**Body-powered prosthetic hand, supplied as a kit**

**Who needs it**
- People who have lost a hand below the elbow, in places without a fitting workshop or reliable electricity. Some have lost both hands.
- Health ministries and aid agencies buy by tender and give the hands away. Trained volunteers assemble and fit them with hand tools.

**What it must do**
- Grip things from a pen (8 to 10 mm) to a 40 mm handle.
- Keep its grip without effort from the wearer.
- Let go without help from another hand.
- Hold 4.5 kg (44 N), even when one finger bears it all.
- Last 90,000 grips, about five years of use.

**Fit**
- Left and right arms, in about equal numbers.
- Stumps at least 140 mm long from the elbow, 55 to 80 mm across near the elbow, with a rounded end about 40 mm across.
- Upper arms 85 to 95 mm across.
- At most 130 mm from the stump's end to the fingertips.
- Palm at most 60 mm wide.
- At most 450 g, with everything that is worn.

**Environment and standards**
- Sweat, rain, dust and washing up.
- ISO 22523 for external limb prostheses, including its demands on parts that touch skin.

**Volume and cost**
- 5,000 kits a year.
- Factory cost below 60 US dollars a kit, with tooling spread over five years.

**Who makes it**
- We have a metal and plastics shop with an assembly room. Regular suppliers cast, forge, stamp, sinter, machine, print, mould plastics and rubber, bend tube and wire, coil springs, sew and coat.

# The design

**Holding 4.5 kg without a muscle at work**

The worst grip load is 44 N at the far end of one moving finger's pad. With the geometry I settle on, that point lies 61 mm from the finger's axle, so the finger must resist 44 × 0.061 = 2.7 N m.

The usual answer is a spring that closes the fingers and a shoulder cable that opens them. That spring would have to make 2.7 N m, and a cable on a 25 mm lever would pull 108 N at every opening. The harness would also need fitting to each wearer. I use a ratchet instead: the wearer pushes the finger shut against the work, a table or the body, and steel teeth hold it. A light spring opens it.

**Three fixed fingers, two moving digits**

Two digits close into the gaps between three fixed fingers. Each has its own ratchet, so they can settle on an uneven object separately. At a pitch of 21 mm and a finger width of 10 mm, the palm is 2 × 21 + 10 = 52 mm wide. One more finger and digit would make it 73 mm, over the limit of 60.

The digits open 42 degrees from the pen grip, which leaves 46 mm between the pads' ends. They close 18 degrees past the pen grip.

**Teeth small enough to keep the squeeze**

The teeth stand 11 mm from the axle, so 2.7 N m puts about 250 N on one of them. Each is 0.55 mm high and 0.64 mm thick at its root, and the pawl is 3.2 mm wide. With all the load on the tip, the stress is 250 × 0.55 × 6 / (3.2 × 0.64²) = 630 MPa. Hardened 420 stainless yields at about 1,200 MPa. Teeth moulded in the digit's nylon would break.

A pitch of 4.5 degrees would let the pad fall back 4.8 mm between clicks. Teeth of half the size would halve that, but double the stress to 1,260 MPa. So two pawls stand half a tooth apart and give clicks of 2.25 degrees, or 2.4 mm at the pad's end. Play brings this to 2.8 mm.

The EPDM pads are hollow, so that they store more movement than a click loses. I estimate that they fold by 5.3 mm in all under 40 N, so about half the squeeze should remain.

**Letting go with a bend of the wrist**

A release button would need another hand. Instead, the palm hinges on a pin at the top of a short collar. Pressing the fixed fingertips toward the digits, against a table edge for example, tilts the palm by up to 8 degrees. Bronze rollers stay behind with the cuff, catch hooks on all four pawls and lift them out.

A compression spring of 1.7 mm stainless wire keeps the wrist shut. At about 22 N/mm and 5.9 mm of preload it pulls 130 N, 25 mm below the pin, which makes 3.2 N m. The pawls clear at about 4.3 N m, or 54 N pressed 80 mm ahead of the pin.

The payload also tries to tilt the wrist. At the end of a digit's pad it makes 3.15 N m in the pen grip, and 44 × 0.076 = 3.3 N m with the digit fully shut. The wrist may then just leave its stop, but the pawls stay in. A stiffer spring would give more margin and make letting go harder.

In a housing of its own between cuff and palm, the 25 mm spring would bring the reach to about 142 mm. It lies in a brass cup that passes through the collar into the palm, so the reach stays at 117 mm.

**Axles that tie the palm together**

Two 5 mm axles of 316 stainless cross the palm. The pawls' axle is the harder worked: it spans 23.8 mm, with the spring's 130 N in the middle and a pawl's 250 N some 5 mm from one end. That bends it at (130 × 23.8 / 4 + 250 × 5 / 2) / 12.3 = 114 MPa.

A one-piece palm would need deep cores between the fingers, and its pawls would go in blind. I split it into three plates of glass-filled nylon, moulded across the hand, so that slots, bosses and hollows all draw along the axles. Each plate needs only one slide, for its pad's groove.

**One cuff for many stumps, one hand for both arms**

A laminated socket needs a cast and a technician for each wearer, and these places have no fitting workshop. The cuff is one polypropylene moulding with four panels that flex at 2.5 mm roots. Its mouth ranges from 47 to 90 mm, and two hook-and-loop straps draw it in. A glass-filled nylon cup takes the stump's end on a foam pad, which also keeps the bolt captive.

Left and right hands would double the palm's moulds. This palm works on either arm: two pegs on a nylon spacer drop into any opposite pair of ten holes in the cuff, and set the hand's roll in steps of 36 degrees. One M6 bolt clamps it.

Two lengths of 14 mm webbing run from the panels to a band above the elbow, and a third passes round the back of the elbow and is sewn to one of them. They carry the pull of a hanging load. They are laced through slots, where the loaded strand nips its own tail, so they adjust without buckles. There are no cables.

**Making 5,000 a year**

- Ratchets and pawls come to 30,000 toothed pieces a year. Metal injection moulding forms the teeth without cutting them one by one.
- The digits are moulded over their ratchets' tangs, which saves a joint.
- The stem, spring cup and draw link are turned from brass, the spring seat and axles from stainless, and the wrist plate from aluminium. All are mostly round.
- The washer is blanked and countersunk, the pads are pressed in rubber, and the strap loops are bent wire.
- Screws, threaded inserts, the wrist's spring pin and the rollers' dowel are bought.

**Building it on a table**

Inserts, stem and axles should come pressed in. The far side plate lies flat, and takes the far pawls and digit, the middle plate, the draw link, then the near pawls and digit. The near plate closes the palm without touching a spring, and two screws hold it.

Collar, wrist plate and wrist spring follow. The spring's screw is drawn up until 40 N at 80 mm just moves the wrist. Cuff and straps go on last. For service, a long 4 mm key reaches the wrist bolt through the foam pad.

**Check against the brief**

- Pen to 40 mm handle: met in size, with 46 mm clear; writing is to be tested.
- Grip kept without effort: the ratchet holds; the share of the squeeze that remains is to be tested.
- Letting go without another hand: met, by pressing on the fingertips. A firm grip raises the 54 N to an estimated 62 N, and lost grease raises it further.
- Keeping a load through an accidental push on the fingertips: missed. The same push lets go, and the model has no lock against it. Before release the wrist must get one that the wearer can set and free without another hand. Still to be worked out are the hardest push it must bear, a catch across the wrist's seam that bears it, and how a table edge or the wearer's body moves that catch.
- 4.5 kg on one finger: met by calculation, at 630 MPa in the tooth and 3.3 N m against 4.3 at the wrist. Whether a smooth object slips between the pads at that load, and whether the laced webbing creeps, is to be tested.
- 90,000 grips: to be tested. The wrist spring is the weak spot, as its cup has no room for thicker wire. Each letting go takes it to about 8 × 175 × 7.1 × 1.38 / (π × 1.7³) = 890 MPa in shear. Its fatigue life must be worked out before production, and so must that of the teeth, whose roots are drawn sharp. If the spring falls short, its cup must be widened for thicker wire and the pawls, 0.2 mm beside it, moved outward; if the teeth do, their roots must be rounded.
- Either arm: met; the palm's outside is symmetrical, and it rolls to either side in the same 36 degree steps.
- Stumps: met, with a mouth of 47 to 90 mm for 55 to 80. The cuff reaches 109 mm up from the stump's end, of the 140 there, and the cup is 46 mm wide inside for the 40 mm end.
- Upper arm: met; the band closes on itself with a long overlap. It is drawn round about 90 mm with 58 mm to spare, and an arm of 95 mm takes up π × 5 = 16 mm of that.
- Reach: met, 117 mm. Palm width: met, 52 mm.
- Mass: to be tested, against a design mass of 400 g.
- Sweat, rain, dust and washing: to be tested. There are no seals; water drains through the slots, dust can reach the teeth, and the grease must be renewed.
- ISO 22523: to be tested, with the arm band's rubber liner first for skin contact.
- Assembly by volunteers: to be tested. Sewing the cinch straps to the webbing is the awkward step.
- Cost: not costed, so the 60 dollars are still open. Pieces, assembly and tooling, spread over 25,000 kits, must be priced before tools are ordered. The shared hand, the flexing cuff and the moulded teeth serve it.

design.py (build123d, millimetres) builds the pieces and their assembly, and ends with product, the parts list, where each made piece names the folder of its shop programs. Its other words: bodies: what moves as one, the first standing still; joins: how the copies of a body hold; joints: a tree, each at 0 in the pose drawn; loose: taken away before the rest moves; flexible: thin and springy; stops: copies that meet at the end of a range; loops: pins that close a linkage; followers: pushed along until they touch; springs: their two ends; order: each copy with the way it comes from, and how far; show: about six seconds of the product at work; stands: false if it is held, hung or bolted down; mounted: what a wall, door or bench holds; along: threaded on before the wire is fixed; prop: only held or worked on; bends: pressed aside as the other moves; in_place: wound, tied or threaded where it sits; limbs: a latch, tab or flap that bends as part of its piece; carries: the load of its use; yearly: how many are made in a year; spec: the ratings, loads, sizes and flows of such a product; tools: tool points with their payload. Part 1 of 2:

FILE: design.py
"""LN-4 body-powered prosthetic hand.

Hand pieces are drawn with x along the forearm from the wrist plate's front face, y across the
fingers and z from the fixed fingers toward the digits. Cuff pieces share that x axis.

The wearer pushes each digit shut on the work, which squeezes the hollow pads of digit and fingers by
5.3 mm in all under 40 N. Two staggered pawls hold its steel ratchet in clicks of 2.25 degrees; the pad
falls back by 2.8 mm at most, so that about half of the grip stays.
A bend of the wrist toward the digits draws all four pawls out over rollers, and springs open the digits.
The wrist stays on its seat up to 3.2 N m; the rated load on a digit makes 2.6 N m, and 3.15 at the pad's end.
The pawls clear at 4.3 N m (54 N at the fingertips). A grip adds 0.15 times its own torque, or 0.45 if the grease is gone.
Loads toward the fixed fingers bear on the wrist's seam.
There is no motor, board, cable or supply.
"""
import math
from functools import cache

from build123d import *


ARM_HEIGHT = 58
HAND_ROLL = 36  # one step of the spacer's pegs
FAR_DIGIT_POSE = -18  # on its last click
PAWL_RIDE = 3.1  # the lift of a short pawl, which waits on the land of a tooth
PANEL_ROLL = {"top": 0, "near": 90, "bottom": 180, "far": 270}

# Mouldings
DRAFT = 1
WALL = 3
RIB, WEB = 2, 4

# Palm: x, half width, height toward the prongs, toward the back, fullness, crown
WRIST_R = 20
SEAM_X = 12.5
SKIN = [(SEAM_X, WRIST_R, WRIST_R, WRIST_R, 2, 0), (20, 21.6, 21.2, 21.5, 2.7, 0.03), (27.5, 23.4, 22.7, 23.7, 4.2, 0.05),
        (35, 24.9, 23.6, 25.5, 6.5, 0.06), (42.5, 25.6, 24, 26.8, 9, 0.06), (50, 26, 23.9, 27.3, 11, 0.06),
        (57.5, 26, 23.2, 27.4, 12, 0.06), (65, 26, 23, 27, 12, 0.06), (72.5, 26, 23, 25.9, 12, 0.06),
        (80, 26, 23, 23.7, 12, 0.06), (87.5, 26, 23, 20.4, 12, 0.06), (95, 26, 23, 16, 12, 0.06)]
FINGER_W, FINGER_PITCH = 10, 21
SLOT_IN, SLOT_OUT = FINGER_W / 2, FINGER_PITCH - FINGER_W / 2
MIDDLE_TIP, OUTER_TIP, PRONG_TIP = 92, 90.5, 58.5
GRIP_CENTRE, GRIP_R = (58, 55), 75  # the arc of the fingers' gripping face
UPPER_SCALLOP, UPPER_SCALLOP_R = (53, 5), 9
LOWER_SCALLOP = (47, -8.6)
TIP_R, EDGE_R, OUTER_EDGE_R, INNER_EDGE_R = 2.2, 1.5, 1.8, 1
SLOT_END, SLOT_END_R = 28.4, 0.4
WEB_X = 35.5  # where the slots end on the back of the hand
# The fingers' roots and the prongs are cored from the slots, to these faces (x, z, radius)
ROOT_WALL = [(43, -21.6, 1), (37.2, -17.6, 4), (34.4, -11, 5), (34.4, -4, 5)]
THROAT_WALL = [(41.6, 3, 3), (41.6, 9.5, 6), (48, 16.2, 6), (PRONG_TIP - WALL, 16.2, 1.5)]

# Pads and their grooves
PAD_W, PAD_HEIGHT, PAD_FROM, PAD_TO = 7.4, 3, -8, 22  # angles along the gripping arc
PAD_LEAN, PAD_EDGE_R = 0.3, 1
PAD_SIDE, PAD_ROOF, PAD_ENDS = 1.1, 1, (2.6, 3.8)  # hollow between its keyed ends, which are so many degrees long: it gives 1.6 mm under 27 N
PAD_RIBS, PAD_RIB_R, PAD_RIB_H = 17, 1.4, 0.15
BEAD_D, BEAD_H = 6.4, 0.6  # at the pad's tip
GROOVE_W, GROOVE_DEPTH, GROOVE_DRAFT = 3, 1.5, 5
FINGER_GROOVE = (GRIP_CENTRE, GRIP_R, (PAD_FROM + 0.6, PAD_TO - 2), 45)  # arc, ends and the way in
GROOVE_SHIFT = 0.4  # the outer fingers' pads stand this far inward
PAD_SINK = 0.15  # and this much lower, by the draft of their faces
BOND_LINE = 0.05  # round the pad's key, which takes the shear off the glue

# Axes (x, z)
WRIST_AXIS, DIGIT_AXIS, PAWL_AXIS = (8.5, 13.5), (18, 1.5), (24.5, -11.5)
WRIST_TILT = 8
DIGIT_OPEN, LAST_CLICK = 42, -18  # from the grip on a pen
DIGIT_SHUT = LAST_CLICK - 2  # the sill leaves the last pawl room to drop in
AXLE_D, AXLE_L, AXLE_THREAD, AXLE_BOSS_D = 5, 37, 7, 9
AXLE_KNURL = 2.7  # the length of the straight knurl on its far end, which is drawn plain
FIT, SLIP, PLAY, SIDE_PLAY = 0.05, 0.1, 0.2, 0.2  # friction fit, slip fit, running play, end play a side
GROUND_PLAY = 0.04  # of ratchets and pawls on their axles
PEG, PEG_D, PEG_L = (33.2, -21.3), 4, 3  # keys the middle plate to the side plates
STOP_PEG, STOP_RIB_W, STOP_CORE_L = (21, 16.8), 5.6, 7  # a rib under the slot's end stops the opening digit, and its peg passes the blow to the middle plate
STOP_RUN, LIP_RELIEF = (12, 15.8), 5  # the rib's face lies so far along the digit's back; beyond it the slot's lip leans clear by so many degrees
SCREW_SEAT_Y, SCREW_HEAD_D, EDGE_BREAK = 20, 5.7, 0.3
M3, M3_PITCH, M3_CLEAR, M3_SINK_D = 3, 0.5, 3.4, 6.72  # ISO 273 clearance, ISO 10642 head

# Digit, about its own axis
DIGIT_W, DIGIT_EDGE_R = 10, 1.2
DIGIT_BACK, DIGIT_BACK_SLOPE = 4.5, 10.5  # offset and slope of the straight back
DIGIT_BELLY = 8  # offset of the straight underside, which lies level on the last click
DIGIT_CROWN, DIGIT_CROWN_R = (27.5, -39), 51.4
DIGIT_GRIP, DIGIT_GRIP_R = (31.3, -41.1), 45
DIGIT_TIP_ANGLE = 38
TIP_TAPER, TIP_TAPER_FROM = 1, 45  # a side, from that angle on: it leads the tip in between the fingers
SILL = DIGIT_AXIS[1] - (DIGIT_BELLY + (WEB_X - DIGIT_AXIS[0]) * math.sin(math.radians(LAST_CLICK - DIGIT_SHUT))) / math.cos(math.radians(LAST_CLICK - DIGIT_SHUT))

# Digit pad: an open channel, whose leaning walls fold by 3.7 mm under 40 N. All pads are peroxide-cured EPDM of 60 Shore A, which sets by 10% at most
PAD_SEAT_R, DIGIT_PAD_FROM, DIGIT_PAD_TO = DIGIT_GRIP_R + 2, 133, 167
DIGIT_PAD_W, DIGIT_PAD_HEIGHT, PAD_WALL, PAD_CROWN, PAD_KEY_H = 9.6, 6, 1.5, 1.2, 0.6
DIGIT_PAD_LEAN, DIGIT_PAD_BEVEL = 1, 2.5  # of its walls, and in degrees along the arc of its ends

# Ratchet: the digit's steel hub, about the same axis
HUB_R, HUB_FRONT, HUB_BOSS_D, HUB_WEB_Y = 7.3, 7.5, 8, -3.2
HUB_HALF = (SLOT_OUT - SLOT_IN) / 2 - SIDE_PLAY
TANG_T, TANG_ROOT, TANG_HOLE_D, TANG_HOLES = 3, 3.3, 2, [(15, 1.8), (24, 4.1)]
TANG_BEND = [(40.5, 6.5, 12), (52, 2.4, 0.6), (52.8, 4, 0.6), (38, 10.2, 18)]  # it follows the digit's arch (x, z, radius)
TOOTH_TIP_R, TOOTH_ROOT_R, TOOTH_PITCH, TEETH = 11, 10.45, 4.5, 13
TOOTH_LAND, ROOT_LAND = 1.2, 1  # degrees: 0.22 mm on each tip
RATCHET_ROOM_R = TOOTH_TIP_R + 0.25
CLICK = TOOTH_PITCH / 2
LONG_PAWL = -103  # where its tooth bears, undercut by 2.5 degrees so that the load seats it
SHORT_PAWL = LONG_PAWL + CLICK  # half a tooth on, so that the two hold in turn

# Pawls and their springs
PAWL_W, PAWL_GAP, PAWL_BOSS_R, PAWL_LIFT = 3.2, 0.1, 3.3, 6
TOOTH_CLEAR, BACKLASH = 0.08, 0.1  # under the tooth, and in degrees behind it
PAWL_IN = SLOT_IN + SIDE_PLAY + PAWL_GAP  # so that the whole width of each tooth bears
PAWL_YS = [PAWL_IN + PAWL_W / 2 + k * (PAWL_W + PAWL_GAP) for k in range(2)]  # long, short
PAWL_OUT = PAWL_YS[1] + PAWL_W / 2
HEEL_L, HEEL_W, PIP_D, PIP_L = 6.4, 3, 1.8, 2.4
HOOK_RUN, TRIP_GAP = (2.9, -1.6), 0.2  # the hook's upright face runs so far above and below the trip pin, behind its roller
PAWL_THROAT, PAWL_CROOK = (-2, 4), (-15.5, 7.5)  # the arm lies round the ratchet from the one to the other
PAWL_BACK = [(-3.4, -3, 3), (-11.5, -0.3, 12), (-18, 4.2, 12), (-22.6, 9.6, 6), (-22.4, 16.1, 0.8)]
PAWL_SPRING_X, PAWL_SPRING_Z, SPRING_SEAT_X, SPRING_SEAT_H = 26.3, -16.3, 31.3, 4.8
PAWL_SPRING = {"wire": 0.3, "outer": 2.5, "active_coils": 7, "free_length": 6.5, "ends": "closed",
               "fitted_length": round(SPRING_SEAT_X - PAWL_SPRING_X, 1)}

# Digit spring: leg directions are the angles at which they leave the coil
COIL_WIRE, COIL_R, COIL_TURNS, COIL_PITCH = 1, 5.1, 7, 1.06
FIXED_LEG, FIXED_LEG_L, MOVING_LEG, MOVING_LEG_L = 72, 7.3, 254, 6.5
LEG_Y = HUB_WEB_Y + 0.1 + COIL_WIRE / 2
LEG_OUT = COIL_R + COIL_WIRE / 2
COIL_PRELOAD = 55  # degrees, with the digit open: 0.04 N m
PARKED = DIGIT_OPEN + 2  # off the palm, the fixed leg rests wound on a lug of the ratchet
LEDGE_FROM, LEDGE_T, LEDGE_RAMP = 5.2, 3, (1, 1.6)  # the ledge takes the leg over, by a ramp so deep and high

# Wrist
TONGUE_R, TONGUE_BACK, WRIST_PIN_D, WRIST_PIN_L = 3.3, 4.4, 3, 24  # the tongue reaches so far below and behind the pin
NOTCH_X = WRIST_AXIS[0] - TONGUE_BACK
TONGUE_RELIEF, SEAM_RELIEF = WRIST_TILT + 1, WRIST_TILT + 3  # the spring's seat stops the wrist before the mouldings meet
COLLAR_LEAD_IN = (1.3, 3.5)  # deep and long: it clears the ratchets' corners
PLATE_T, PLATE_BOSS_D, PLATE_BOSS_L = 3, 11.5, 3
PLATE_SCREW_Y, INSERT_D, INSERT_L, INSERT_BOSS_D, INSERT_BOSS_L = 15.8, 4, 4, 7, 6.8
STEM_D, STEM_FLANGE_D, STEM_FLANGE_T, STEM_NECK_D, STEM_NECK_L = 9, 11, 1, 9.4, 9
STEM_GRIP, STEM_RELIEF, STEM_THREAD = 0.03, 0.1, 14
STEM_KNURL = 3.5  # the length of the straight knurl that keeps the stem from turning in the plate, which is drawn plain
TRIP_PIN, TRIP_PIN_D, TRIP_PIN_L, TRIP_PIN_GRIP = (6.2, 1.7), 2.5, 24, 0.03
ROLLER_D, ROLLER_PLAY, ROLLER_L, ROLLER_Y = 4.6, 0.03, 7, 8.45  # one for each digit's pawls, captive between the stem and a screw boss
TRIP_RAISE = 5.35  # the plate goes on so much too high, and is lowered with its rollers before the pawls' hooks
SPACER_D, SPACER_T = 37, 5.3
ROLL_PEG_D, ROLL_PEG_R, ROLL_PEG_L, ROLL_STEPS = 5, 13, 2.3, 10  # the pegs lock the hand's roll
ROLL_PEGS = (HAND_ROLL, HAND_ROLL + 180)
SPACER_POCKET_W, SPACER_POCKET_R, SPACER_POCKETS, PEG_CORE_D = 8.4, 12.3, [(71, 181), (338, 361)], 2  # its coring, between these angles
M6, M6_PITCH, M6_CLEAR, M6_SINK_D = 6, 1, 6.6, 13.44  # ISO 273 clearance, ISO 10642 head
WASHER_D, WASHER_T = 40, 4  # the floor of the cup, with the bolt's head flush in it

# Wrist spring: it lies in a cup in the collar, and a screw draws its seat up on a link from the pawls' axle
WELL, WELL_SLOPE = (2, PAWL_AXIS[1] + 0.2), 2.2  # the cup's mouth; it points at the middle of the axle's travel
WELL_D, WELL_BORE, WELL_L, WELL_FLOOR, WELL_HOLE, WELL_FLANGE_D, WELL_FLANGE_T = 10.2, 9.1, 18.4, 1, 5.7, 12.4, 1
WELL_MOUTH_D, WELL_CONE = 10.2, 60  # a cone in the mouth centres the seat's nose, so that it lands all round and pulls its screw straight
WELL_WALL_T, WELL_WALL_TOP, WELL_BOSS_D, WELL_BOSS_L, WINDOW_TOP, WINDOW_BOTTOM = 4, -8.3, 16, 6, -5.2, -17.4
LINK_L, LINK_EYE_L, LINK_NECK_D, LINK_END_D, LINK_END_L, LINK_THREAD = 24.1, (3.4, 4.1), 3.3, 4, 11, 9  # the eye: behind and before the axle
LINK_EYE_D = 2 * (PAWL_IN - PAWL_GAP)
LINK_SCREW, LINK_PITCH, LINK_SCREW_L, LINK_CLEAR, LINK_SINK_D = 2.5, 0.45, 16, 2.7, 5.6  # ISO 10642 M2.5; a turn of it sets the wrist by 0.25 N m
SEAT_X, SEAT_D, SEAT_BORE, SEAT_L, SEAT_FLOOR = -7.5, 10.3, 9, 6.7, 2  # its skirt stands 2.2 in the plate's hole at rest, and lands in the cup's cone at the end of the tilt
SEAT_NOSE, SEAT_GUIDE_D = (0.4, 1), SEAT_D + 2 * PLAY  # its lead-in, deep and long, and that hole
SPRING_X = SEAT_X + SEAT_FLOOR
WRIST_SPRING = {"wire": 1.7, "outer": 8.8, "active_coils": 9.25, "free_length": 30.8, "ends": "closed and ground",
                "fitted_length": round(WELL[0] + WELL_L - WELL_FLOOR - SPRING_X, 1)}  # 130 N at rest, 175 N as the pawls clear

# Cuff: one moulding, whose four panels flex at their roots
BASE_X, BASE_T = -PLATE_T - SPACER_T, 2.5
ROOT_X, ROOT_Z, ROOT_R, FLEX_X = -13.5, 27, 4, -13
PANEL_SHUT, PANEL_OPEN = -3, 7.5  # from the cup's rim and a mouth of 47 to a mouth of 90
PANEL_W, PANEL_T, PANEL_CROWN, PANEL_R, PANEL_EDGE_R = 30, 4.1, 32.5, 36.1, 1
PANEL_DRAFT = 0.6
PANEL_SHOULDER, PANEL_TIP, PANEL_TIP_R = -19, -134, 13
SLOTS, SLOT_W, SLOT_L = (-111, -96.5, -76.5, -62), 3, 16
CUP_R, CUP_RIM, CUP_T, CUP_CHAMFER, CUP_RIM_R = 27.2, -33, 4, (7, 5), 0.8  # the chamfer: long and deep
CUP_X = BASE_X - BASE_T
WASHER_X = CUP_X - CUP_T
STEM_END = WASHER_X + 0.15  # the bolt nips spacer, base and cup at 5 N m; the stem's end stands back, and stops the washer if it is overtightened
END_PAD_D, END_PAD_T, KEY_HOLE_D = 44, 6, 8  # a long 4 mm key reaches the wrist bolt through the pad, which keeps it captive

# Straps
CINCH_W, CINCH_T, CINCH_X, CINCH_R = 18, 2, (-84, -49.5), 28
CINCH_STANDOFF = 0.5  # over a panel's crown, since the strap bears on its edges
CINCH_BEND = 1.5 * CINCH_T
LOOP_WIRE, LOOP_W, LOOP_L, LOOP_R, LOOP_GAP = 2, 21.5, 14, 2, 0.2
LOOP_ANGLE = (149, 150)  # round the cuff, of each loop's lower bar
CINCH_SPARE = -45  # the inner end lies round to here; 50 mm of it are let out for a mouth of 90
WEBBING_W, WEBBING_T = 14, 1
LACE_INSET, NEAR_TAIL_X = 0.6, -175
BAND_X, BAND_Z, BAND_W, BAND_T, BAND_R, BAND_OVAL = -239, 69, 50, 4, 46, 3
SLACK_TOP = 101  # the front strap's slack, which a straight arm takes up, lies folded up to here
LINER_W, LINER_T = 46, 2  # plain rubber sheet, which keeps the band from sliding down the arm
LAYER_GAP = 0.04

# Pen
PEN_TIP, PEN_WAY, PEN_TRAVEL = (83.4, -23.8, -54.1), (-0.26, 0.368, 0.893), 120
PEN_D, PEN_L, PEN_POINT, CAP_L = 8.6, 128, 22, 58


def polar(radius, angle, about=(0, 0)):
    return about[0] + radius * math.cos(math.radians(angle)), about[1] + radius * math.sin(math.radians(angle))


def along(offset, slope, run, about=(0, 0)):
    """A point on the line of that slope which passes "about" at that offset."""
    return polar(run, slope, polar(offset, slope + 90, about))


def nearest(shapes, *point):
    return shapes.sort_by_distance(point)[0]


def mirror_y(shape):
    return shape.mirror(Plane.XZ)


def outline(*corners):
    """A polygon through corners (u, v) or (u, v, radius)."""
    with BuildSketch() as sketch:
        with BuildLine():
            Polyline(*[c[:2] for c in corners], close=True)
        make_face()
        for c in corners:
            if len(c) > 2:
                fillet(nearest(sketch.vertices(), *c[:2]), c[2])
    return sketch.sketch


def disc(centre, d):
    with BuildSketch() as sketch:
        with Locations(centre):
            Circle(d / 2)
    return sketch.sketch


def inset(wire, by):
    """An outline of lines and arcs, moved inward."""
    edges = wire.order_edges()
    if len(edges) == 1:
        return Wire([Edge.make_circle(edges[0].radius - by, Plane(edges[0].arc_center))])
    rim = [e @ t for e in edges for t in (0, 0.5)]
    inward = Vector(0, 0, math.copysign(1, sum(a.cross(b).Z for a, b in zip(rim, rim[1:] + rim[:1]))))
    corners = []
    for before, edge in zip(edges[-1:] + edges[:-1], edges):
        m, n = inward.cross(before % 1), inward.cross(edge % 0)
        corners.append(edge @ 0 + (m + n) * (by / (1 + m.dot(n))))
    return Wire([Edge.make_line(a, b) if e.geom_type == GeomType.LINE else Edge.make_three_point_arc(a, e @ 0.5 + inward.cross(e % 0.5) * by, b)
                 for e, a, b in zip(edges, corners, corners[1:] + corners[:1])])


def prism(sketch, start, end, draft=DRAFT, axis="Y"):
    """The sketch drawn along an axis from start to end, narrowing by the draft."""
    plane, sense = {"X": (Plane.YZ, 1), "Y": (Plane.XZ, -1), "Z": (Plane.XY, 1)}[axis]
    first, last = plane.offset(sense * start), plane.offset(sense * end)
    if not draft:
        return Solid.extrude(first * sketch.face(), last.origin - first.origin)
    narrower = abs(end - start) * math.tan(math.radians(draft))
    return Solid.make_loft([first * inset(sketch.wire(), 0), last * inset(sketch.wire(), narrower)], ruled=True)


def section(x, half, top, back, full, crown):
    """Half of the palm's outline across x."""
    points = []
    for k in range(-16, 17):
        c, s = polar(1, k * 180 / 32)
        r = (abs(c) ** full + abs(s) ** full) ** (-1 / full)
        points.append(Vector(x, half * r * c, (top if k > 0 else back) * r * s * (1 - crown * (r * c) ** 2)))
    skin = Edge.make_spline(points, [Vector(0, 1, 0), Vector(0, -1, 0)], parameters=list(range(33)))
    return Wire([skin, Edge.make_line(points[-1], points[0])])


@cache
def skin(wall=0.0):
    """The +y half of the hand's outer form, or of the room inside a wall."""
    rows = [(x - bool(wall), half - wall, top - wall, back - wall, full, crown) for x, half, top, back, full, crown in SKIN]
    return Solid.make_loft([section(*row) for row in rows])


@cache
def grip_profile(tip):
    """Seen along y: prong, scalloped throat and finger."""
    lower_r = GRIP_R - math.dist(GRIP_CENTRE, LOWER_SCALLOP)
    root = Vector(GRIP_CENTRE) + (Vector(LOWER_SCALLOP) - Vector(GRIP_CENTRE)).normalized() * GRIP_R
    beyond, lip = polar(GRIP_R, -60, GRIP_CENTRE), polar(UPPER_SCALLOP_R, 90, UPPER_SCALLOP)
    with BuildSketch() as profile:
        Polygon((0, -35), (tip, -35), (tip, 0), (PRONG_TIP, 0), (PRONG_TIP, 35), (0, 35), align=None)
        with Locations(UPPER_SCALLOP):
            Circle(UPPER_SCALLOP_R, mode=Mode.SUBTRACT)
        with Locations(LOWER_SCALLOP):
            Circle(lower_r, mode=Mode.SUBTRACT)
        with BuildLine():
            RadiusArc(root, beyond, -GRIP_R)
            Polyline(beyond, (beyond[0], lip[1]), lip, LOWER_SCALLOP, root)
        make_face(mode=Mode.SUBTRACT)
        for corner in (polar(UPPER_SCALLOP_R, 200, UPPER_SCALLOP), (PRONG_TIP, lip[1]), (tip, beyond[1])):
            fillet(nearest(profile.vertices(), *corner), TIP_R)
    return profile.sketch


def slot_room(top):
    """The room of a digit. Its end faces the stop rib, which the digit meets when open."""
    slope, belly = DIGIT_BACK_SLOPE + DIGIT_OPEN, DIGIT_AXIS[1] - DIGIT_BELLY
    low, high = (along(DIGIT_BACK, slope, run, DIGIT_AXIS) for run in STOP_RUN)
    lip = polar(10, slope + LIP_RELIEF, high)
    profile = outline((WEB_X, -45), (110, -45), (110, 45), (lip[0], 45), lip, high, low, (low[0], belly), (WEB_X, belly))
    return prism(profile, SLOT_IN - 1, top, 0.6 * DRAFT)


def sill_room():
    """Over the sill, which stops the digit past its last click."""
    return prism(outline((DIGIT_AXIS[0], SILL), (WEB_X + 2, SILL), (WEB_X + 2, SILL + 3), (DIGIT_AXIS[0], SILL + 3)), SLOT_IN - 1, SLOT_OUT, 0.6 * DRAFT)


def arc_section(centre, corners, start, end):
    """A section (across, radius) swept about y round the centre, between two angles from -z toward +x."""
    plane = Plane((centre[0], 0, centre[1]), x_dir=(0, 1, 0), z_dir=(1, 0, 0)).rotated((0, -start, 0))
    face = plane * outline(*[(c[0], -c[1], *c[2:]) for c in corners]).face()
    return Solid.revolve(face, end - start, Axis((centre[0], 0, centre[1]), (0, -1, 0)))


def groove_ends(centre, radius, angles, pull, reach):
    """Seen along y: both ends of a pad's groove lean along the mould's slide, with draft."""
    first, last = (polar(radius, angle - 90, centre) for angle in angles)
    return outline(polar(-12, pull + 2, first), polar(-12, pull - 2, last), polar(reach, pull - 2, last), polar(reach, pull + 2, first))


def pad_groove(centre, radius, angles, pull, key=False):
    """The groove in a gripping face, or the pad's key that is glued into it."""
    lean = math.tan(math.radians(GROOVE_DRAFT))
    rows = [(GROOVE_W / 2 - key * BOND_LINE - depth * lean, radius + depth) for depth in (-0.5, GROOVE_DEPTH - key * BOND_LINE)]
    with BuildPart() as groove:
        add(arc_section(centre, [*rows, *[(-y, r) for y, r in rows[::-1]]], angles[0] - 6, angles[1] + 6))
        add(prism(groove_ends(centre, radius, angles, pull, 20), -5, 5, 0), mode=Mode.INTERSECT)
    return groove.part


def edges_at(part, y, past):
    return [e for e in part.edges() if all(abs((e @ t).Y - y) < 0.01 for t in (0, 0.5, 1)) and max((e @ 0).X, (e @ 1).X) > past]


def behind_seam(y):
    """Cuts the palm's rear face, with its draft."""
    lean = 30 * math.tan(math.radians(DRAFT))
    return prism(outline((-5, y), (SEAM_X, y), (SEAM_X + lean, y + 30), (-5, y + 30)), -40, 40, 0, "Z")


def spring_ledge(root, top):
    """Seats a digit spring's fixed leg. It stands from y = root to y = top, where a ramp leads the parked leg onto it."""
    def face(back):
        ends = [along(LEG_OUT + back, FIXED_LEG - 90, -run, DIGIT_AXIS) for run in (LEDGE_FROM, FIXED_LEG_L)]
        return outline(*ends, *[polar(LEDGE_T - back, FIXED_LEG, end) for end in ends[::-1]]).wire()
    deep, high = LEDGE_RAMP
    return Solid.make_loft([Plane.XZ.offset(-y) * face(back) for y, back in ((root, 0), (top + high, 0), (top, deep))], ruled=True)


@cache
def side_room(seats):
    """The hollow of a side plate, less its bosses and its web. With seats, it carries the far digit's springs; without, it is only a cover."""
    back, step = WEB_X - RIB, PAWL_SPRING_Z + (SPRING_SEAT_H / 2 if seats else -SPRING_SEAT_H / 2 - SIDE_PLAY)
    front = SPRING_SEAT_X if seats else PEG[0] - PEG_D / 2 - 0.5
    hollow = outline((5, -30), (43, -30), *ROOT_WALL, *THROAT_WALL, (PRONG_TIP - WALL, 30), (5, 30))
    hub_room = outline((11, -7.5), (13, -8.8), (17, -10), (22, -10), (25, -4), (25, 6), (20, 9.3), (11, 9.3))
    pawl_room = outline((11, -12.6), (18, -14.8), (18, -6), (11, -6))
    toe = [(front, PEG[1] + 1.2), (PEG[0] - PEG_D / 2 - 0.5, PEG[1] + 1.2)] * seats
    (x, z), r = STOP_PEG, STOP_RIB_W / 2
    stop_rib = outline((x - r, z), (x + r, z), (x + r, 30), (x - r, 30)) + disc(STOP_PEG, STOP_RIB_W)
    web = outline((back, SILL), (back, step), (front, step), *toe, (PEG[0] - PEG_D / 2 - 0.5, -32), (WEB_X, -32), (WEB_X, SILL))
    with BuildPart() as room:
        add(skin(WALL))
        add(prism(hollow, SLOT_IN - 1, 30), mode=Mode.INTERSECT)
        add(prism(hub_room, SLOT_IN - 1, SLOT_OUT, DRAFT / 2))
        add(prism(pawl_room, SLOT_IN - 1, PAWL_OUT + 2 * SIDE_PLAY, DRAFT / 2))
        add(prism(disc(DIGIT_AXIS, AXLE_BOSS_D), SLOT_OUT, 30, -DRAFT), mode=Mode.SUBTRACT)
        add(prism(disc(PAWL_AXIS, AXLE_D + WALL), PAWL_OUT + PAWL_GAP, 30, -DRAFT), mode=Mode.SUBTRACT)
        add(prism(disc(DIGIT_AXIS, 2 * RATCHET_ROOM_R) & disc(PAWL_AXIS, 2 * AXLE_D), PAWL_OUT, SLOT_OUT, DRAFT / 2))  # the teeth pass that boss
        add([prism(rib, SLOT_IN, 30, -DRAFT / 2) for rib in (web, stop_rib)], mode=Mode.SUBTRACT)
        if seats:
            add(spring_ledge(SLOT_OUT + WALL, SLOT_OUT - 3.6), mode=Mode.SUBTRACT)
    return room.part


def axle_seats():
    """Blind seats for the two axles."""
    return [prism(disc(at, AXLE_D - FIT), SLOT_IN, AXLE_L / 2, 0) for at in (DIGIT_AXIS, PAWL_AXIS)]


def peg(centre):
    with BuildPart() as stud:
        add(prism(disc(centre, PEG_D), SLOT_IN, SLOT_IN - PEG_L, 0))
        chamfer(stud.edges().sort_by(Axis.Y)[0], EDGE_BREAK)
    return stud.part


def stop_core():
    """Cores the stop rib through its peg."""
    return prism(disc(STOP_PEG, PEG_CORE_D), SLOT_IN - PEG_L, SLOT_IN - PEG_L + STOP_CORE_L)


def screw_holes():
    holes = [prism(disc(at, M3_CLEAR), AXLE_L / 2, SCREW_SEAT_Y, 0) for at in (DIGIT_AXIS, PAWL_AXIS)]
    return holes + [prism(disc(at, SCREW_HEAD_D + 0.3), SCREW_SEAT_Y, 30, -DRAFT) for at in (DIGIT_AXIS, PAWL_AXIS)]


@cache
def side_form():
    """A side plate's outer form: its share of the palm's taper, one finger and one prong."""
    with BuildPart() as form:
        add(skin())
        add(prism(grip_profile(OUTER_TIP), SLOT_IN, 30, 0.6 * DRAFT), mode=Mode.INTERSECT)
        add(slot_room(SLOT_OUT), mode=Mode.SUBTRACT)
        add(behind_seam(SLOT_IN), mode=Mode.SUBTRACT)
        outer = form.faces().sort_by(SortBy.AREA)[-1].edges()
        fillet([e for e in outer if (e @ 0.5).Y > SLOT_OUT + 1 and (e @ 0.5).X > WEB_X], OUTER_EDGE_R)
        fillet(edges_at(form.part, SLOT_OUT, WEB_X + 1), INNER_EDGE_R)
        fillet(nearest(form.edges(), SLOT_END, FINGER_PITCH / 2, 23), SLOT_END_R)
        add(sill_room(), mode=Mode.SUBTRACT)
    return form.part


def side_plate(seats):
    with BuildPart() as plate:
        add(side_form())
        add(side_room(seats), mode=Mode.SUBTRACT)
        add([*axle_seats(), *screw_holes()], mode=Mode.SUBTRACT)
        add(Pos(0, FINGER_PITCH - GROOVE_SHIFT, 0) * pad_groove(*FINGER_GROOVE), mode=Mode.SUBTRACT)
        add([peg(PEG), peg(STOP_PEG)])
        add(stop_core(), mode=Mode.SUBTRACT)
    return plate.part


def make_far_side_plate():
    return side_plate(True)


def make_near_side_plate():
    with BuildPart() as plate:
        add(side_plate(False))
        mirror(about=Plane.XZ, mode=Mode.REPLACE)
    return plate.part


def spring_window():
    """The way through the middle plate for the wrist spring's cup and link."""
    end = PAWL_AXIS[0] + LINK_EYE_L[1] + 1
    return outline((SEAM_X - 5, WINDOW_BOTTOM), (16, WINDOW_BOTTOM, 6), (end, WINDOW_BOTTOM - 3, 1.5), (end, WINDOW_TOP, 1.5), (SEAM_X - 5, WINDOW_TOP))


def near_spring_seats():
    """The near digit's springs seat on the middle plate, so that they are fitted in the open."""
    low, high, back = PAWL_SPRING_Z - SPRING_SEAT_H / 2, PAWL_SPRING_Z + SPRING_SEAT_H / 2, WEB_X - RIB - SIDE_PLAY
    post = outline((SPRING_SEAT_X, low), (back, low), (back, high), (SPRING_SEAT_X, high))
    return [prism(post, -SLOT_IN, -PAWL_OUT, DRAFT / 2), spring_ledge(-SLOT_IN, -SLOT_IN - 3.6)]


def middle_pockets():
    """Cored from the far side, down to the web that carries the tongue."""
    roof = [(x, top - WALL - 0.3) for x, _, top, *_ in SKIN if x < PRONG_TIP - WALL]
    upper = outline((SEAM_X + 2.5, WINDOW_TOP + WALL, 0.5), (30.5, WINDOW_TOP + WALL), (33.5, -5, 1), *THROAT_WALL, (PRONG_TIP - WALL, 20, 1.5), *roof[::-1], (SEAM_X, 12), (SEAM_X + 2.5, 9.5))
    root = outline((37, -22.5), (36.8, -19.3), (35, -17.3), (31.8, -16.9), (31.8, -7), (34.4, -7), (34.4, -12), ROOT_WALL[1], (42.5, -21.4), (46, -22.5), (46, -24))
    with BuildPart() as pockets:
        add([prism(pocket, SLOT_IN + 1, WEB - SLOT_IN, 0.6 * DRAFT) for pocket in (upper, root)])
        add([prism(disc(at, d), SLOT_IN + 1, -SLOT_IN, -DRAFT) for at, d in ((DIGIT_AXIS, AXLE_BOSS_D + 1), (STOP_PEG, PEG_D + 2 * RIB))], mode=Mode.SUBTRACT)
    return pockets.part


@cache
def middle_half():
    """The +y half of the middle plate. Its tongue's back leans, to clear the floor of the collar's notch when the wrist is bent."""
    low, high = (along(TONGUE_BACK, 90 - TONGUE_RELIEF, run, WRIST_AXIS) for run in (-TONGUE_R - 0.6, 16))
    tongue = outline((*low, TONGUE_R), (SEAM_X + 1, low[1]), (SEAM_X + 1, high[1]), high)
    ahead = outline((WEB_X, -40), (100, -40), (100, 40), (SLOT_END, 40), (SLOT_END, 12), (WEB_X, 12))
    with BuildPart() as finger:
        add(skin())
        add(prism(grip_profile(MIDDLE_TIP), 0, SLOT_IN), mode=Mode.INTERSECT)
        add(prism(ahead, 0, SLOT_IN, 0), mode=Mode.INTERSECT)
        fillet([nearest(finger.edges(), PRONG_TIP, SLOT_IN / 2, 24), nearest(finger.edges(), MIDDLE_TIP, SLOT_IN / 2, -18)], TIP_R)
        fillet(edges_at(finger.part, SLOT_IN, WEB_X + 1), EDGE_R)
    with BuildPart() as half:
        add(skin())
        extrude(Face(section(*SKIN[0])), amount=SEAM_X, dir=(-1, 0, 0))
        add(prism(outline((0, -40), (100, -40), (100, 40), (0, 40)), 0, SLOT_IN, 0), mode=Mode.INTERSECT)
        add(prism(ahead, -1, SLOT_IN + 1, 0), mode=Mode.SUBTRACT)
        add(behind_seam(0) - prism(tongue, 0, SLOT_IN + 1), mode=Mode.SUBTRACT)
        add(finger.part)
        add(prism(spring_window(), SLOT_IN + 1, 0), mode=Mode.SUBTRACT)
        holes = (DIGIT_AXIS, AXLE_D + SLIP), (PEG, PEG_D + SLIP), (STOP_PEG, PEG_D + PLAY), (WRIST_AXIS, WRIST_PIN_D + PLAY)
        add([prism(disc(at, d), -1, SLOT_IN + 1, 0) for at, d in holes], mode=Mode.SUBTRACT)
    return half.part


@cache
def make_middle_plate():
    with BuildPart() as plate:
        add([middle_half(), mirror_y(middle_half())])
        add([middle_pockets(), pad_groove(*FINGER_GROOVE)], mode=Mode.SUBTRACT)
        add(near_spring_seats())
    return plate.part


def pad_section(seat, half, height, lean, edge_r, past=0):
    """A pad's outline (across, radius), or that of its hollow, which runs past the seat."""
    side = [(half + past * lean / height, seat + past), (half - lean, seat - height, edge_r)]
    return [*side, *[(-y, *rest) for y, *rest in side[::-1]]]


def finger_pad_hollow():
    section = pad_section(GRIP_R, PAD_W / 2 - PAD_SIDE, PAD_HEIGHT - PAD_ROOF, PAD_LEAN, 0.4, GROOVE_DEPTH + 0.5)
    return arc_section(GRIP_CENTRE, section, PAD_FROM + PAD_ENDS[0], PAD_TO - PAD_ENDS[1])


@cache
def make_finger_pad():
    top, flat = GRIP_R - PAD_HEIGHT, PAD_W / 2 - PAD_LEAN - PAD_EDGE_R
    step = (PAD_TO - PAD_FROM - 7) / (PAD_RIBS - 1)
    ribs = [polar(top + PAD_RIB_R - PAD_RIB_H, PAD_FROM + 1.2 + k * step - 90, GRIP_CENTRE) for k in range(PAD_RIBS)]
    with BuildPart() as bead:
        add(prism(disc(polar(top + BEAD_D / 2 - BEAD_H, PAD_TO - 2.6 - 90, GRIP_CENTRE), BEAD_D), -flat - 0.8, flat + 0.8, 0))
        fillet(bead.edges().filter_by(GeomType.CIRCLE), PAD_EDGE_R + 0.3)
        add(prism(disc(GRIP_CENTRE, 2 * (top + PAD_ROOF)), -PAD_W, PAD_W, 0), mode=Mode.INTERSECT)
    with BuildPart() as pad:
        add(arc_section(GRIP_CENTRE, pad_section(GRIP_R, PAD_W / 2, PAD_HEIGHT, PAD_LEAN, PAD_EDGE_R), PAD_FROM, PAD_TO))
        add(pad_groove(*FINGER_GROOVE, key=True))
        add([prism(disc(centre, 2 * PAD_RIB_R), -flat, flat, 0) for centre in ribs])
        add(bead.part)
        add(finger_pad_hollow(), mode=Mode.SUBTRACT)
    return pad.part


def digit_profile():
    """Seen along y: a straight neck that runs into an arched finger."""
    def meets(offset, slope, centre, radius):
        foot = Vector(along(offset, slope, 0))
        run = (Vector(centre) - foot).dot(Vector(polar(1, slope)))
        return run, math.sqrt(radius ** 2 - (Vector(along(offset, slope, run)) - Vector(centre)).length ** 2)
    run, half = meets(DIGIT_BACK, DIGIT_BACK_SLOPE, DIGIT_CROWN, DIGIT_CROWN_R)
    knuckle = along(DIGIT_BACK, DIGIT_BACK_SLOPE, run + half)
    run, half = meets(-DIGIT_BELLY, -LAST_CLICK, DIGIT_GRIP, DIGIT_GRIP_R)
    crook = along(-DIGIT_BELLY, -LAST_CLICK, run + half)
    nail, tip = polar(DIGIT_CROWN_R, DIGIT_TIP_ANGLE - 3, DIGIT_CROWN), polar(DIGIT_GRIP_R, DIGIT_TIP_ANGLE, DIGIT_GRIP)
    with BuildSketch() as profile:
        with BuildLine():
            Polyline(crook, along(-DIGIT_BELLY, -LAST_CLICK, -2), along(DIGIT_BACK, DIGIT_BACK_SLOPE, 0), knuckle)
            RadiusArc(knuckle, nail, DIGIT_CROWN_R)
            Line(nail, tip)
            RadiusArc(tip, crook, -DIGIT_GRIP_R)
        make_face()
        for corner, radius in ((knuckle, 25), (crook, 15), (nail, TIP_R), (tip, TIP_R - 0.4)):
            fillet(nearest(profile.vertices(), *corner), radius)
    return profile.sketch


def ratchet_profile():
    """A tooth's face is radial, and its tip and root are flat. Behind the first one a plain land carries the pawls while the digit is wide open."""
    faces = [LONG_PAWL - LAST_CLICK - k * TOOTH_PITCH for k in reversed(range(TEETH))]
    tooth = [(TOOTH_TIP_R, 0), (TOOTH_ROOT_R, 0), (TOOTH_ROOT_R, ROOT_LAND), (TOOTH_TIP_R, TOOTH_PITCH - TOOTH_LAND)]
    teeth = [polar(r, face + turn) for face in faces for r, turn in tooth]
    rear = [polar(HUB_R - 1, faces[0] - 32), polar(TOOTH_TIP_R, faces[0] - 9), polar(TOOTH_TIP_R, faces[0] - 4.5)]
    front = [polar(TOOTH_TIP_R, faces[-1] + TOOTH_PITCH + 1.5), (4, -7.4), (HUB_FRONT, -6), (HUB_FRONT, 6), (3, 6)]
    with BuildSketch() as profile:
        add(outline((0, 0), *rear, *teeth, *front))
        Circle(HUB_R)
    return profile.sketch


def spring_room():
    """Open toward +y. One edge of its mouth seats the moving leg, and the other parks the fixed one."""
    parked = [along(LEG_OUT, FIXED_LEG - PARKED - 90, -run) for run in (0, 14)]
    moving = [along(LEG_OUT, MOVING_LEG - 90, run) for run in (14, 0)]
    with BuildSketch() as room:
        add(outline((0, 0), *parked, (-15, 15), *moving))
        Circle(LEG_OUT + 0.5)
        Circle(HUB_BOSS_D / 2, mode=Mode.SUBTRACT)
    return prism(room.sketch, HUB_WEB_Y, DIGIT_W, 0)


def tang():
    """The blade over which the digit is moulded."""
    with BuildSketch() as blade:
        add(outline((HUB_FRONT - 0.5, -TANG_ROOT), *TANG_BEND, (HUB_FRONT - 0.5, TANG_ROOT)))
        with Locations(*TANG_HOLES):
            Circle(TANG_HOLE_D / 2, mode=Mode.SUBTRACT)
    return prism(blade.sketch, -TANG_T / 2, TANG_T / 2, 0)


@cache
def make_ratchet(bore=AXLE_D + GROUND_PLAY):
    with BuildPart() as ratchet:
        add(prism(ratchet_profile(), -HUB_HALF, HUB_HALF, 0))
        add(spring_room(), mode=Mode.SUBTRACT)
        add(tang())
        add(prism(disc((0, 0), bore), -DIGIT_W, DIGIT_W, 0), mode=Mode.SUBTRACT)
    return ratchet.part


def pad_rebate():
    """Seen along y: the seat of the digit's pad."""
    first, last = DIGIT_PAD_FROM - 90.4, DIGIT_PAD_TO - 89.6
    ends = [polar(PAD_SEAT_R, angle, DIGIT_GRIP) for angle in (first, last)]
    with BuildSketch() as rebate:
        with BuildLine():
            RadiusArc(*ends, -PAD_SEAT_R)
            Polyline(ends[1], polar(DIGIT_GRIP_R - 2, last + 8, DIGIT_GRIP), DIGIT_GRIP, polar(DIGIT_GRIP_R - 2, first - 1, DIGIT_GRIP), ends[0])
        make_face()
        fillet(nearest(rebate.vertices(), *ends[1]), 1)
    return rebate.sketch


@cache
def make_digit():
    half, key = DIGIT_W / 2, DIGIT_PAD_W / 2 - PAD_WALL - BOND_LINE
    toward_tip = Plane((DIGIT_GRIP[0], 0, DIGIT_GRIP[1]), x_dir=(0, 1, 0), z_dir=(1, 0, 0)).rotated((0, -TIP_TAPER_FROM, 0))
    taper = toward_tip * outline((half, 0), (half + 1, 0), (half + 1, -12), (half - 2 * TIP_TAPER, -12)).face()
    with BuildPart() as side:
        add(prism(digit_profile(), 0, half))
        fillet(edges_at(side.part, half, TOOTH_TIP_R), DIGIT_EDGE_R)
        add(prism(outline((-10, -15), (HUB_FRONT, -15), (HUB_FRONT, 15), (-10, 15)), -1, DIGIT_W, 0), mode=Mode.SUBTRACT)
        add(prism(pad_rebate(), 0, DIGIT_W, -0.5 * DRAFT), mode=Mode.SUBTRACT)
        add(Solid.extrude(taper, toward_tip.z_dir * 2 * DIGIT_CROWN_R), mode=Mode.SUBTRACT)
        add(arc_section(DIGIT_GRIP, [(0, PAD_SEAT_R + 0.5), (key, PAD_SEAT_R + 0.5), (key, PAD_SEAT_R - PAD_KEY_H), (0, PAD_SEAT_R - PAD_KEY_H)], DIGIT_PAD_FROM + 1, DIGIT_PAD_TO - 1))
    with BuildPart() as digit:
        add([side.part, mirror_y(side.part)])
        add(tang(), mode=Mode.SUBTRACT)
    return digit.part


def digit_pad_hollow():
    half = DIGIT_PAD_W / 2 - PAD_WALL
    section = pad_section(PAD_SEAT_R - PAD_KEY_H, half, DIGIT_PAD_HEIGHT - PAD_CROWN - PAD_KEY_H, DIGIT_PAD_LEAN, 0.5)
    return arc_section(DIGIT_GRIP, [(half, PAD_SEAT_R + 1), *section, (-half, PAD_SEAT_R + 1)], DIGIT_PAD_FROM - 1, DIGIT_PAD_TO + 1)


@cache
def make_digit_pad():
    face = PAD_SEAT_R - DIGIT_PAD_HEIGHT
    with BuildPart() as pad:
        add(arc_section(DIGIT_GRIP, pad_section(PAD_SEAT_R, DIGIT_PAD_W / 2, DIGIT_PAD_HEIGHT, DIGIT_PAD_LEAN, PAD_WALL), DIGIT_PAD_FROM, DIGIT_PAD_TO))
        add(digit_pad_hollow(), mode=Mode.SUBTRACT)
        for end, out in ((DIGIT_PAD_FROM - 90, -DIGIT_PAD_BEVEL), (DIGIT_PAD_TO - 90, DIGIT_PAD_BEVEL)):
            corners = (PAD_SEAT_R, end + out / 4), (face - 1, end - out), (face - 1, end + out)
            add(prism(outline(*[polar(*corner, DIGIT_GRIP) for corner in corners]), -DIGIT_W, DIGIT_W, 0), mode=Mode.SUBTRACT)
    return pad.part


def pawl_profile(angle):
    """About its own axis: the tooth at that angle round the ratchet, the heel for the spring, and the hook on which the trip roller runs."""
    hub, pin = ((at[0] - PAWL_AXIS[0], at[1] - PAWL_AXIS[1]) for at in (DIGIT_AXIS, TRIP_PIN))
    seat, tip, foot = PAWL_SPRING_X - PAWL_AXIS[0], TOOTH_ROOT_R + TOOTH_CLEAR, RATCHET_ROOM_R + 0.2
    tooth = [polar(r, angle + BACKLASH + turn, hub) for r, turn in ((foot, 0), (tip, 0), (tip, TOOTH_LAND), (foot, TOOTH_PITCH))]
    heel = [(seat, 0), (seat, -HEEL_L, 0.3), (seat - HEEL_W, -HEEL_L, 1.5)]
    top, bottom = (along(ROLLER_D / 2 + TRIP_GAP, 90, run, pin) for run in HOOK_RUN)
    with BuildSketch() as profile:
        add(outline(PAWL_THROAT, *heel, *PAWL_BACK, (*top, 0.4), (*bottom, 1.5), PAWL_CROOK))
        Circle(PAWL_BOSS_R)
        add(disc(hub, 2 * RATCHET_ROOM_R), mode=Mode.SUBTRACT)
        add(outline(*tooth))
    return profile.sketch


def pawl_part(angle, bore):
    with BuildPart() as pawl:
        extrude(Plane.XZ * pawl_profile(angle), amount=PAWL_W / 2, both=True)
        with Locations(Plane.YZ.offset(PAWL_SPRING_X - PAWL_AXIS[0])):
            with Locations((0, PAWL_SPRING_Z - PAWL_AXIS[1])):
                Cone(PIP_D / 2, PIP_D / 2 - 0.2, PIP_L, align=(Align.CENTER, Align.CENTER, Align.MIN))
        add(prism(disc((0, 0), bore), -PAWL_W, PAWL_W, 0), mode=Mode.SUBTRACT)
    return pawl.part


def make_pawl(bore=AXLE_D + GROUND_PLAY):
    return pawl_part(LONG_PAWL, bore)


def make_short_pawl(bore=AXLE_D + GROUND_PLAY):
    return pawl_part(SHORT_PAWL, bore)


def make_axle():
    with BuildPart() as axle:
        Cylinder(AXLE_D / 2, AXLE_L)
        chamfer(axle.edges().filter_by(GeomType.CIRCLE), EDGE_BREAK)
        for end in (Plane.XY.offset(AXLE_L / 2), Plane.YX.offset(AXLE_L / 2)):
            with Locations(end):
                Hole(M3 / 2, AXLE_THREAD)
                Hole((M3 - M3_PITCH) / 2, AXLE_THREAD + 4 * M3_PITCH)
    return axle.part


def coil_sweep(pose):
    return 360 * COIL_TURNS + FIXED_LEG - MOVING_LEG - pose


def coil_start(pose):
    """The tip of the fixed leg, its heading, and the way to the coil's middle."""
    x, z = along(COIL_R, FIXED_LEG - 90, -FIXED_LEG_L)
    (a, b), (c, d) = polar(1, FIXED_LEG - 90), polar(-1, FIXED_LEG)
    return (x, LEG_Y + COIL_PITCH * coil_sweep(pose) / 360, z), (a, 0, b), (c, 0, d)

def digit_spring(pose):
    """Wound from the fixed leg, at the open side of the hub, to the moving leg on its web."""
    sweep_angle, start_y = coil_sweep(pose), coil_start(pose)[0][1]
    def spot(turn):
        x, z = polar(COIL_R, FIXED_LEG - turn)
        return Vector(x, start_y - COIL_PITCH * turn / 360, z)
    def leg(turn, run):
        x, z = along(COIL_R, FIXED_LEG - turn - 90, run)
        return Vector(x, spot(turn).Y, z)
    steps = 24 * COIL_TURNS
    coil = [spot(sweep_angle * k / steps) for k in range(steps + 1)]
    points = [leg(0, -FIXED_LEG_L * k / 5) for k in range(5, 0, -1)] + coil + [leg(sweep_angle, MOVING_LEG_L * k / 10) for k in range(1, 11)]
    with BuildPart() as spring:
        with BuildLine() as path:
            Spline(*points)
        with BuildSketch(Plane(points[0], z_dir=path.line % 0)):
            Circle(COIL_WIRE / 2)
        sweep()
    return spring.part


def make_near_digit_spring():
    return digit_spring(0)


def make_far_digit_spring():
    return digit_spring(FAR_DIGIT_POSE)


def coil_spring(sizes):
    with BuildPart() as spring:
        with BuildSketch():
            Circle(sizes["outer"] / 2)
            Circle(sizes["outer"] / 2 - sizes["wire"], mode=Mode.SUBTRACT)
        extrude(amount=sizes["fitted_length"])
    return spring.part


def make_pawl_spring():
    return coil_spring(PAWL_SPRING)


def make_wrist_spring():
    return coil_spring(WRIST_SPRING)


WELL_PLACE = Pos(WELL[0], 0, WELL[1]) * Rot(0, 90 - WELL_SLOPE, 0)


def make_spring_cup():
    """Along z, with its mouth on z = 0. The cone in its mouth is the wrist's stop."""
    with BuildPart() as cup:
        with BuildSketch(Plane.XZ):
            add(outline((WELL_BORE / 2, 0), (WELL_FLANGE_D / 2, 0), (WELL_FLANGE_D / 2, WELL_FLANGE_T), (WELL_D / 2, WELL_FLANGE_T), (WELL_D / 2, WELL_L - EDGE_BREAK),
                        (WELL_D / 2 - EDGE_BREAK, WELL_L), (WELL_HOLE / 2, WELL_L), (WELL_HOLE / 2, WELL_L - WELL_FLOOR), (WELL_BORE / 2, WELL_L - WELL_FLOOR)))
        revolve(axis=Axis.Z)
        with Locations(Plane.YX):
            CounterSinkHole(WELL_HOLE / 2, WELL_MOUTH_D / 2, counter_sink_angle=WELL_CONE)
    return cup.part


def make_spring_seat():
    """Along z, with its back on z = 0. Its skirt holds the spring's end and runs in the wrist plate, and its screw's cone centres it."""
    r, (deep, long) = SEAT_D / 2, SEAT_NOSE
    with BuildPart() as seat:
        with BuildSketch(Plane.XZ):
            add(outline((0, 0), (r - EDGE_BREAK, 0), (r, EDGE_BREAK), (r, SEAT_L - long), (r - deep, SEAT_L), (SEAT_BORE / 2, SEAT_L), (SEAT_BORE / 2, SEAT_FLOOR), (0, SEAT_FLOOR)))
        revolve(axis=Axis.Z)
        with Locations(Plane.YX):
            CounterSinkHole(LINK_CLEAR / 2, LINK_SINK_D / 2, counter_sink_angle=90)
    return seat.part


def make_draw_link():
    """Along z, about its eye. The eye also keeps the two long pawls apart."""
    (back, front), end, neck, waist = LINK_EYE_L, LINK_END_D / 2, LINK_NECK_D / 2, LINK_END_L - LINK_L
    with BuildPart() as link:
        with BuildSketch(Plane.XZ):
            add(outline((0, -LINK_L), (end, -LINK_L), (end, waist), (neck, waist + 2 * (end - neck)), (neck, -back, 0.4), (LINK_EYE_D / 2, -back), (LINK_EYE_D / 2, front), (0, front)))
        revolve(axis=Axis.Z)
        with Locations(Plane.YX.offset(LINK_L)):
            Hole(LINK_SCREW / 2, LINK_THREAD)
            Hole((LINK_SCREW - LINK_PITCH) / 2, LINK_THREAD + 4 * LINK_PITCH)
        add(prism(disc((0, 0), AXLE_D + SLIP), -LINK_EYE_D, LINK_EYE_D, 0), mode=Mode.SUBTRACT)
    return link.part


def make_trip_roller():
    with BuildPart() as roller:
        Cylinder(ROLLER_D / 2, ROLLER_L)
        Hole((TRIP_PIN_D + ROLLER_PLAY) / 2)
    return roller.part


def collar_bore():
    """The collar's inside as seen from the front, less lugs, screw bosses and the wall that seats the spring cup."""
    notch, (deep, long), r = SLOT_IN + SIDE_PLAY, COLLAR_LEAD_IN, WRIST_R - WALL
    wall = outline((-25, -25), (25, -25), (25, WELL_WALL_TOP), (-25, WELL_WALL_TOP))
    with BuildPart() as bore:
        add(prism(disc((0, 0), 2 * r), SEAM_X, 0, 0.6 * DRAFT, "X"))
        add(Plane.YZ.offset(SEAM_X) * turned((0, 0), (r + deep, 0), (r - deep, -2 * long), (0, -2 * long)))
        add(prism(outline((-25, WRIST_AXIS[1] - TONGUE_R), (25, WRIST_AXIS[1] - TONGUE_R), (25, 25), (-25, 25)), SEAM_X, 0, -DRAFT, "X"), mode=Mode.SUBTRACT)
        add([prism(disc((y, 0), INSERT_BOSS_D), INSERT_BOSS_L, 0, -DRAFT, "X") for y in (-PLATE_SCREW_Y, PLATE_SCREW_Y)], mode=Mode.SUBTRACT)
        add(prism(wall, 0, WELL_WALL_T, DRAFT, "X"), mode=Mode.SUBTRACT)
        add(prism(disc((0, WELL[1]), WELL_BOSS_D), 0, WELL_BOSS_L, DRAFT, "X") & prism(wall, 0, WELL_BOSS_L, DRAFT, "X"), mode=Mode.SUBTRACT)
        add(prism(disc((0, WELL[1]), WELL_D + PLAY), 0, WELL_BOSS_L, -WELL_SLOPE, "X"))
        add(prism(outline((-notch, 8), (notch, 8), (notch, 25), (-notch, 25)), NOTCH_X, SEAM_X, -0.6 * DRAFT, "X"))  # for the tongue
    return bore.part


def well_seat():
    """The counterbore for the spring cup's flange."""
    r = (WELL_FLANGE_D + PLAY) / 2
    return WELL_PLACE * Rot(0, 0, 180) * turned((0, -WELL[0] - 1), (r + 0.25, -WELL[0] - 1), (r, WELL_FLANGE_T), (0, WELL_FLANGE_T))


def lug_pocket():
    """Cores the collar behind its lugs."""
    return prism(disc((0, 0), 2 * (WRIST_R - WALL + PLAY)) & outline((-25, 9), (25, 9), (25, 25), (-25, 25)), 0, NOTCH_X, DRAFT, "X")


def insert_holes():
    return [prism(disc((y, 0), INSERT_D), 0, INSERT_L + 1.6, 0, "X") for y in (-PLATE_SCREW_Y, PLATE_SCREW_Y)]


def wrist_relief():
    """The wedge into which the palm's rear face tilts."""
    corner = [along(-(SEAM_X - WRIST_AXIS[0]), 90 + SEAM_RELIEF, run, WRIST_AXIS) for run in (-3, 10)]
    return prism(outline(*corner, (SEAM_X + 2, corner[1][1]), (SEAM_X + 2, corner[0][1])), -25, 25, 0)


def wrist_pin_hole():
    return prism(disc(WRIST_AXIS, WRIST_PIN_D), -25, 25, 0)


def collar_form():
    return prism(disc((0, 0), 2 * WRIST_R), SEAM_X, 0, 0.6 * DRAFT, "X")


@cache
def make_collar():
    with BuildPart() as collar:
        add(collar_form())
        add([collar_bore(), lug_pocket(), *insert_holes(), well_seat(), wrist_relief(), wrist_pin_hole()], mode=Mode.SUBTRACT)
    return collar.part


def roll_pegs():
    return [polar(ROLL_PEG_R, angle) for angle in ROLL_PEGS]


def make_wrist_plate():
    """Along z, with its front face on z = 0."""
    with BuildPart() as plate:
        Cylinder(WRIST_R, PLATE_T, align=(Align.CENTER, Align.CENTER, Align.MAX))
        Cylinder(PLATE_BOSS_D / 2, PLATE_T + PLATE_BOSS_L, align=(Align.CENTER, Align.CENTER, Align.MAX))
        Hole(STEM_D / 2)
        rims = plate.edges().filter_by(GeomType.CIRCLE)
        chamfer(rims.group_by(Axis.Z)[0] + rims.group_by(Axis.Z)[-1] + rims.group_by(SortBy.RADIUS)[-1].sort_by(Axis.Z)[:1], EDGE_BREAK)
        with Locations(*roll_pegs()):
            Hole((ROLL_PEG_D + SLIP) / 2)
        with Locations((0, PAWL_AXIS[1])):
            Hole(SEAT_GUIDE_D / 2)
        with Locations(Plane.YX.offset(PLATE_T)):
            with Locations((0, PLATE_SCREW_Y), (0, -PLATE_SCREW_Y)):
                CounterSinkHole(M3_CLEAR / 2, M3_SINK_D / 2, PLATE_T, 90)
    return plate.part


def make_release_stem():
    """Along z, with its flange on the plate at z = 0. Its cross hole takes the trip pin."""
    seat = -PLATE_T - PLATE_BOSS_L
    seat_r, shank_r, neck_r = (STEM_D + STEM_GRIP) / 2, (STEM_D - STEM_RELIEF) / 2, STEM_NECK_D / 2
    with BuildPart() as stem:
        with BuildSketch(Plane.XZ):
            add(outline((0, STEM_NECK_L), (neck_r - EDGE_BREAK, STEM_NECK_L), (neck_r, STEM_NECK_L - EDGE_BREAK), (neck_r, STEM_FLANGE_T), (STEM_FLANGE_D / 2, STEM_FLANGE_T),
                        (STEM_FLANGE_D / 2, 0), (seat_r, 0), (seat_r, seat + EDGE_BREAK), (shank_r, seat), (shank_r, STEM_END + EDGE_BREAK), (shank_r - EDGE_BREAK, STEM_END), (0, STEM_END)))
        revolve(axis=Axis.Z)
        with Locations(Plane.YX.offset(-STEM_END)):
            Hole(M6 / 2, STEM_THREAD)
            Hole((M6 - M6_PITCH) / 2, STEM_THREAD + 2 * M6_PITCH)
        add(prism(disc((-TRIP_PIN[1], TRIP_PIN[0]), TRIP_PIN_D - TRIP_PIN_GRIP), -STEM_D, STEM_D, 0), mode=Mode.SUBTRACT)
    return stem.part


def spacer_hollows():
    """Seen from the front: the keyhole for the plate's boss and the wrist spring's seat, and the pockets that core the spacer."""
    with BuildSketch() as keyhole:
        Circle((PLATE_BOSS_D + PLAY) / 2)
        with Locations((0, PAWL_AXIS[1] / 2)):
            SlotCenterToCenter(-PAWL_AXIS[1], SEAT_GUIDE_D + PLAY, rotation=90)
    pockets = []
    for first, last in SPACER_POCKETS:
        with BuildSketch() as pocket:
            SlotArc(CenterArc((0, 0), SPACER_POCKET_R, first, last - first, mode=Mode.PRIVATE), SPACER_POCKET_W)
        pockets.append(prism(pocket.sketch, -PLATE_T, BASE_X + WALL, DRAFT, "X"))
    cores = [prism(disc(centre, PEG_CORE_D), BASE_X - ROLL_PEG_L, 0, -DRAFT, "X") for centre in roll_pegs()]
    return [prism(keyhole.sketch, BASE_X, -PLATE_T, -0.6 * DRAFT, "X"), *pockets, *cores]


def make_wrist_spacer():
    """A hard ring, pegged to the wrist plate and to two of the cuff's holes."""
    with BuildPart() as spacer:
        add(prism(disc((0, 0), SPACER_D), -PLATE_T, BASE_X, DRAFT, "X"))
        for centre in roll_pegs():
            add(prism(disc(centre, ROLL_PEG_D), BASE_X - ROLL_PEG_L, ROLL_PEG_L - PLATE_T, 0, "X"))
        ends = spacer.edges().group_by(Axis.X)
        chamfer(ends[0] + ends[-1], EDGE_BREAK)
        add(spacer_hollows(), mode=Mode.SUBTRACT)
    return spacer.part


def make_washer():
    """Along z, lying on z = 0."""
    with BuildPart() as washer:
        Cylinder(WASHER_D / 2, WASHER_T, align=(Align.CENTER, Align.CENTER, Align.MIN))
        with Locations((0, 0, WASHER_T)):
            CounterSinkHole(M6_CLEAR / 2, M6_SINK_D / 2, counter_sink_angle=90)
    return washer.part


def make_end_pad():
    with BuildPart() as pad:
        with BuildSketch():
            Circle(END_PAD_D / 2)
            Circle(KEY_HOLE_D / 2, mode=Mode.SUBTRACT)
        extrude(amount=END_PAD_T)
    return pad.part


def quarter_turns(shape):
    return [Rot(roll, 0, 0) * shape for roll in PANEL_ROLL.values()]


def stem_hole():
    return prism(disc((0, 0), STEM_D + PLAY), BASE_X + 1, WASHER_X - 1, 0, "X")


def roll_holes():
    return [prism(disc(polar(ROLL_PEG_R, k * 360 / ROLL_STEPS), ROLL_PEG_D + SLIP), BASE_X, CUP_X, 0, "X") for k in range(ROLL_STEPS)]


def panel_draft(x):
    """How far a panel's inner face and edges have drawn back at x."""
    return (PANEL_SHOULDER - x) * math.tan(math.radians(PANEL_DRAFT))


def panel_section(crown, radius, width, thickness, thinned=0):
    with BuildSketch() as arch:
        with Locations((0, crown - radius)):
            Circle(radius)
        with Locations((0, crown - radius + thinned)):
            Circle(radius - thickness, mode=Mode.SUBTRACT)
        with Locations((0, crown)):
            Rectangle(width, 24, mode=Mode.INTERSECT)
    return arch.sketch


def panel_slots():
    half = (SLOT_W / 2, SLOT_L / 2)
    return [prism(outline(*[(x + a * half[0], b * half[1], 1) for a, b in ((-1, -1), (1, -1), (1, 1), (-1, 1))]), ROOT_Z - 1, PANEL_CROWN + 1, -0.5 * DRAFT, "Z") for x in SLOTS]
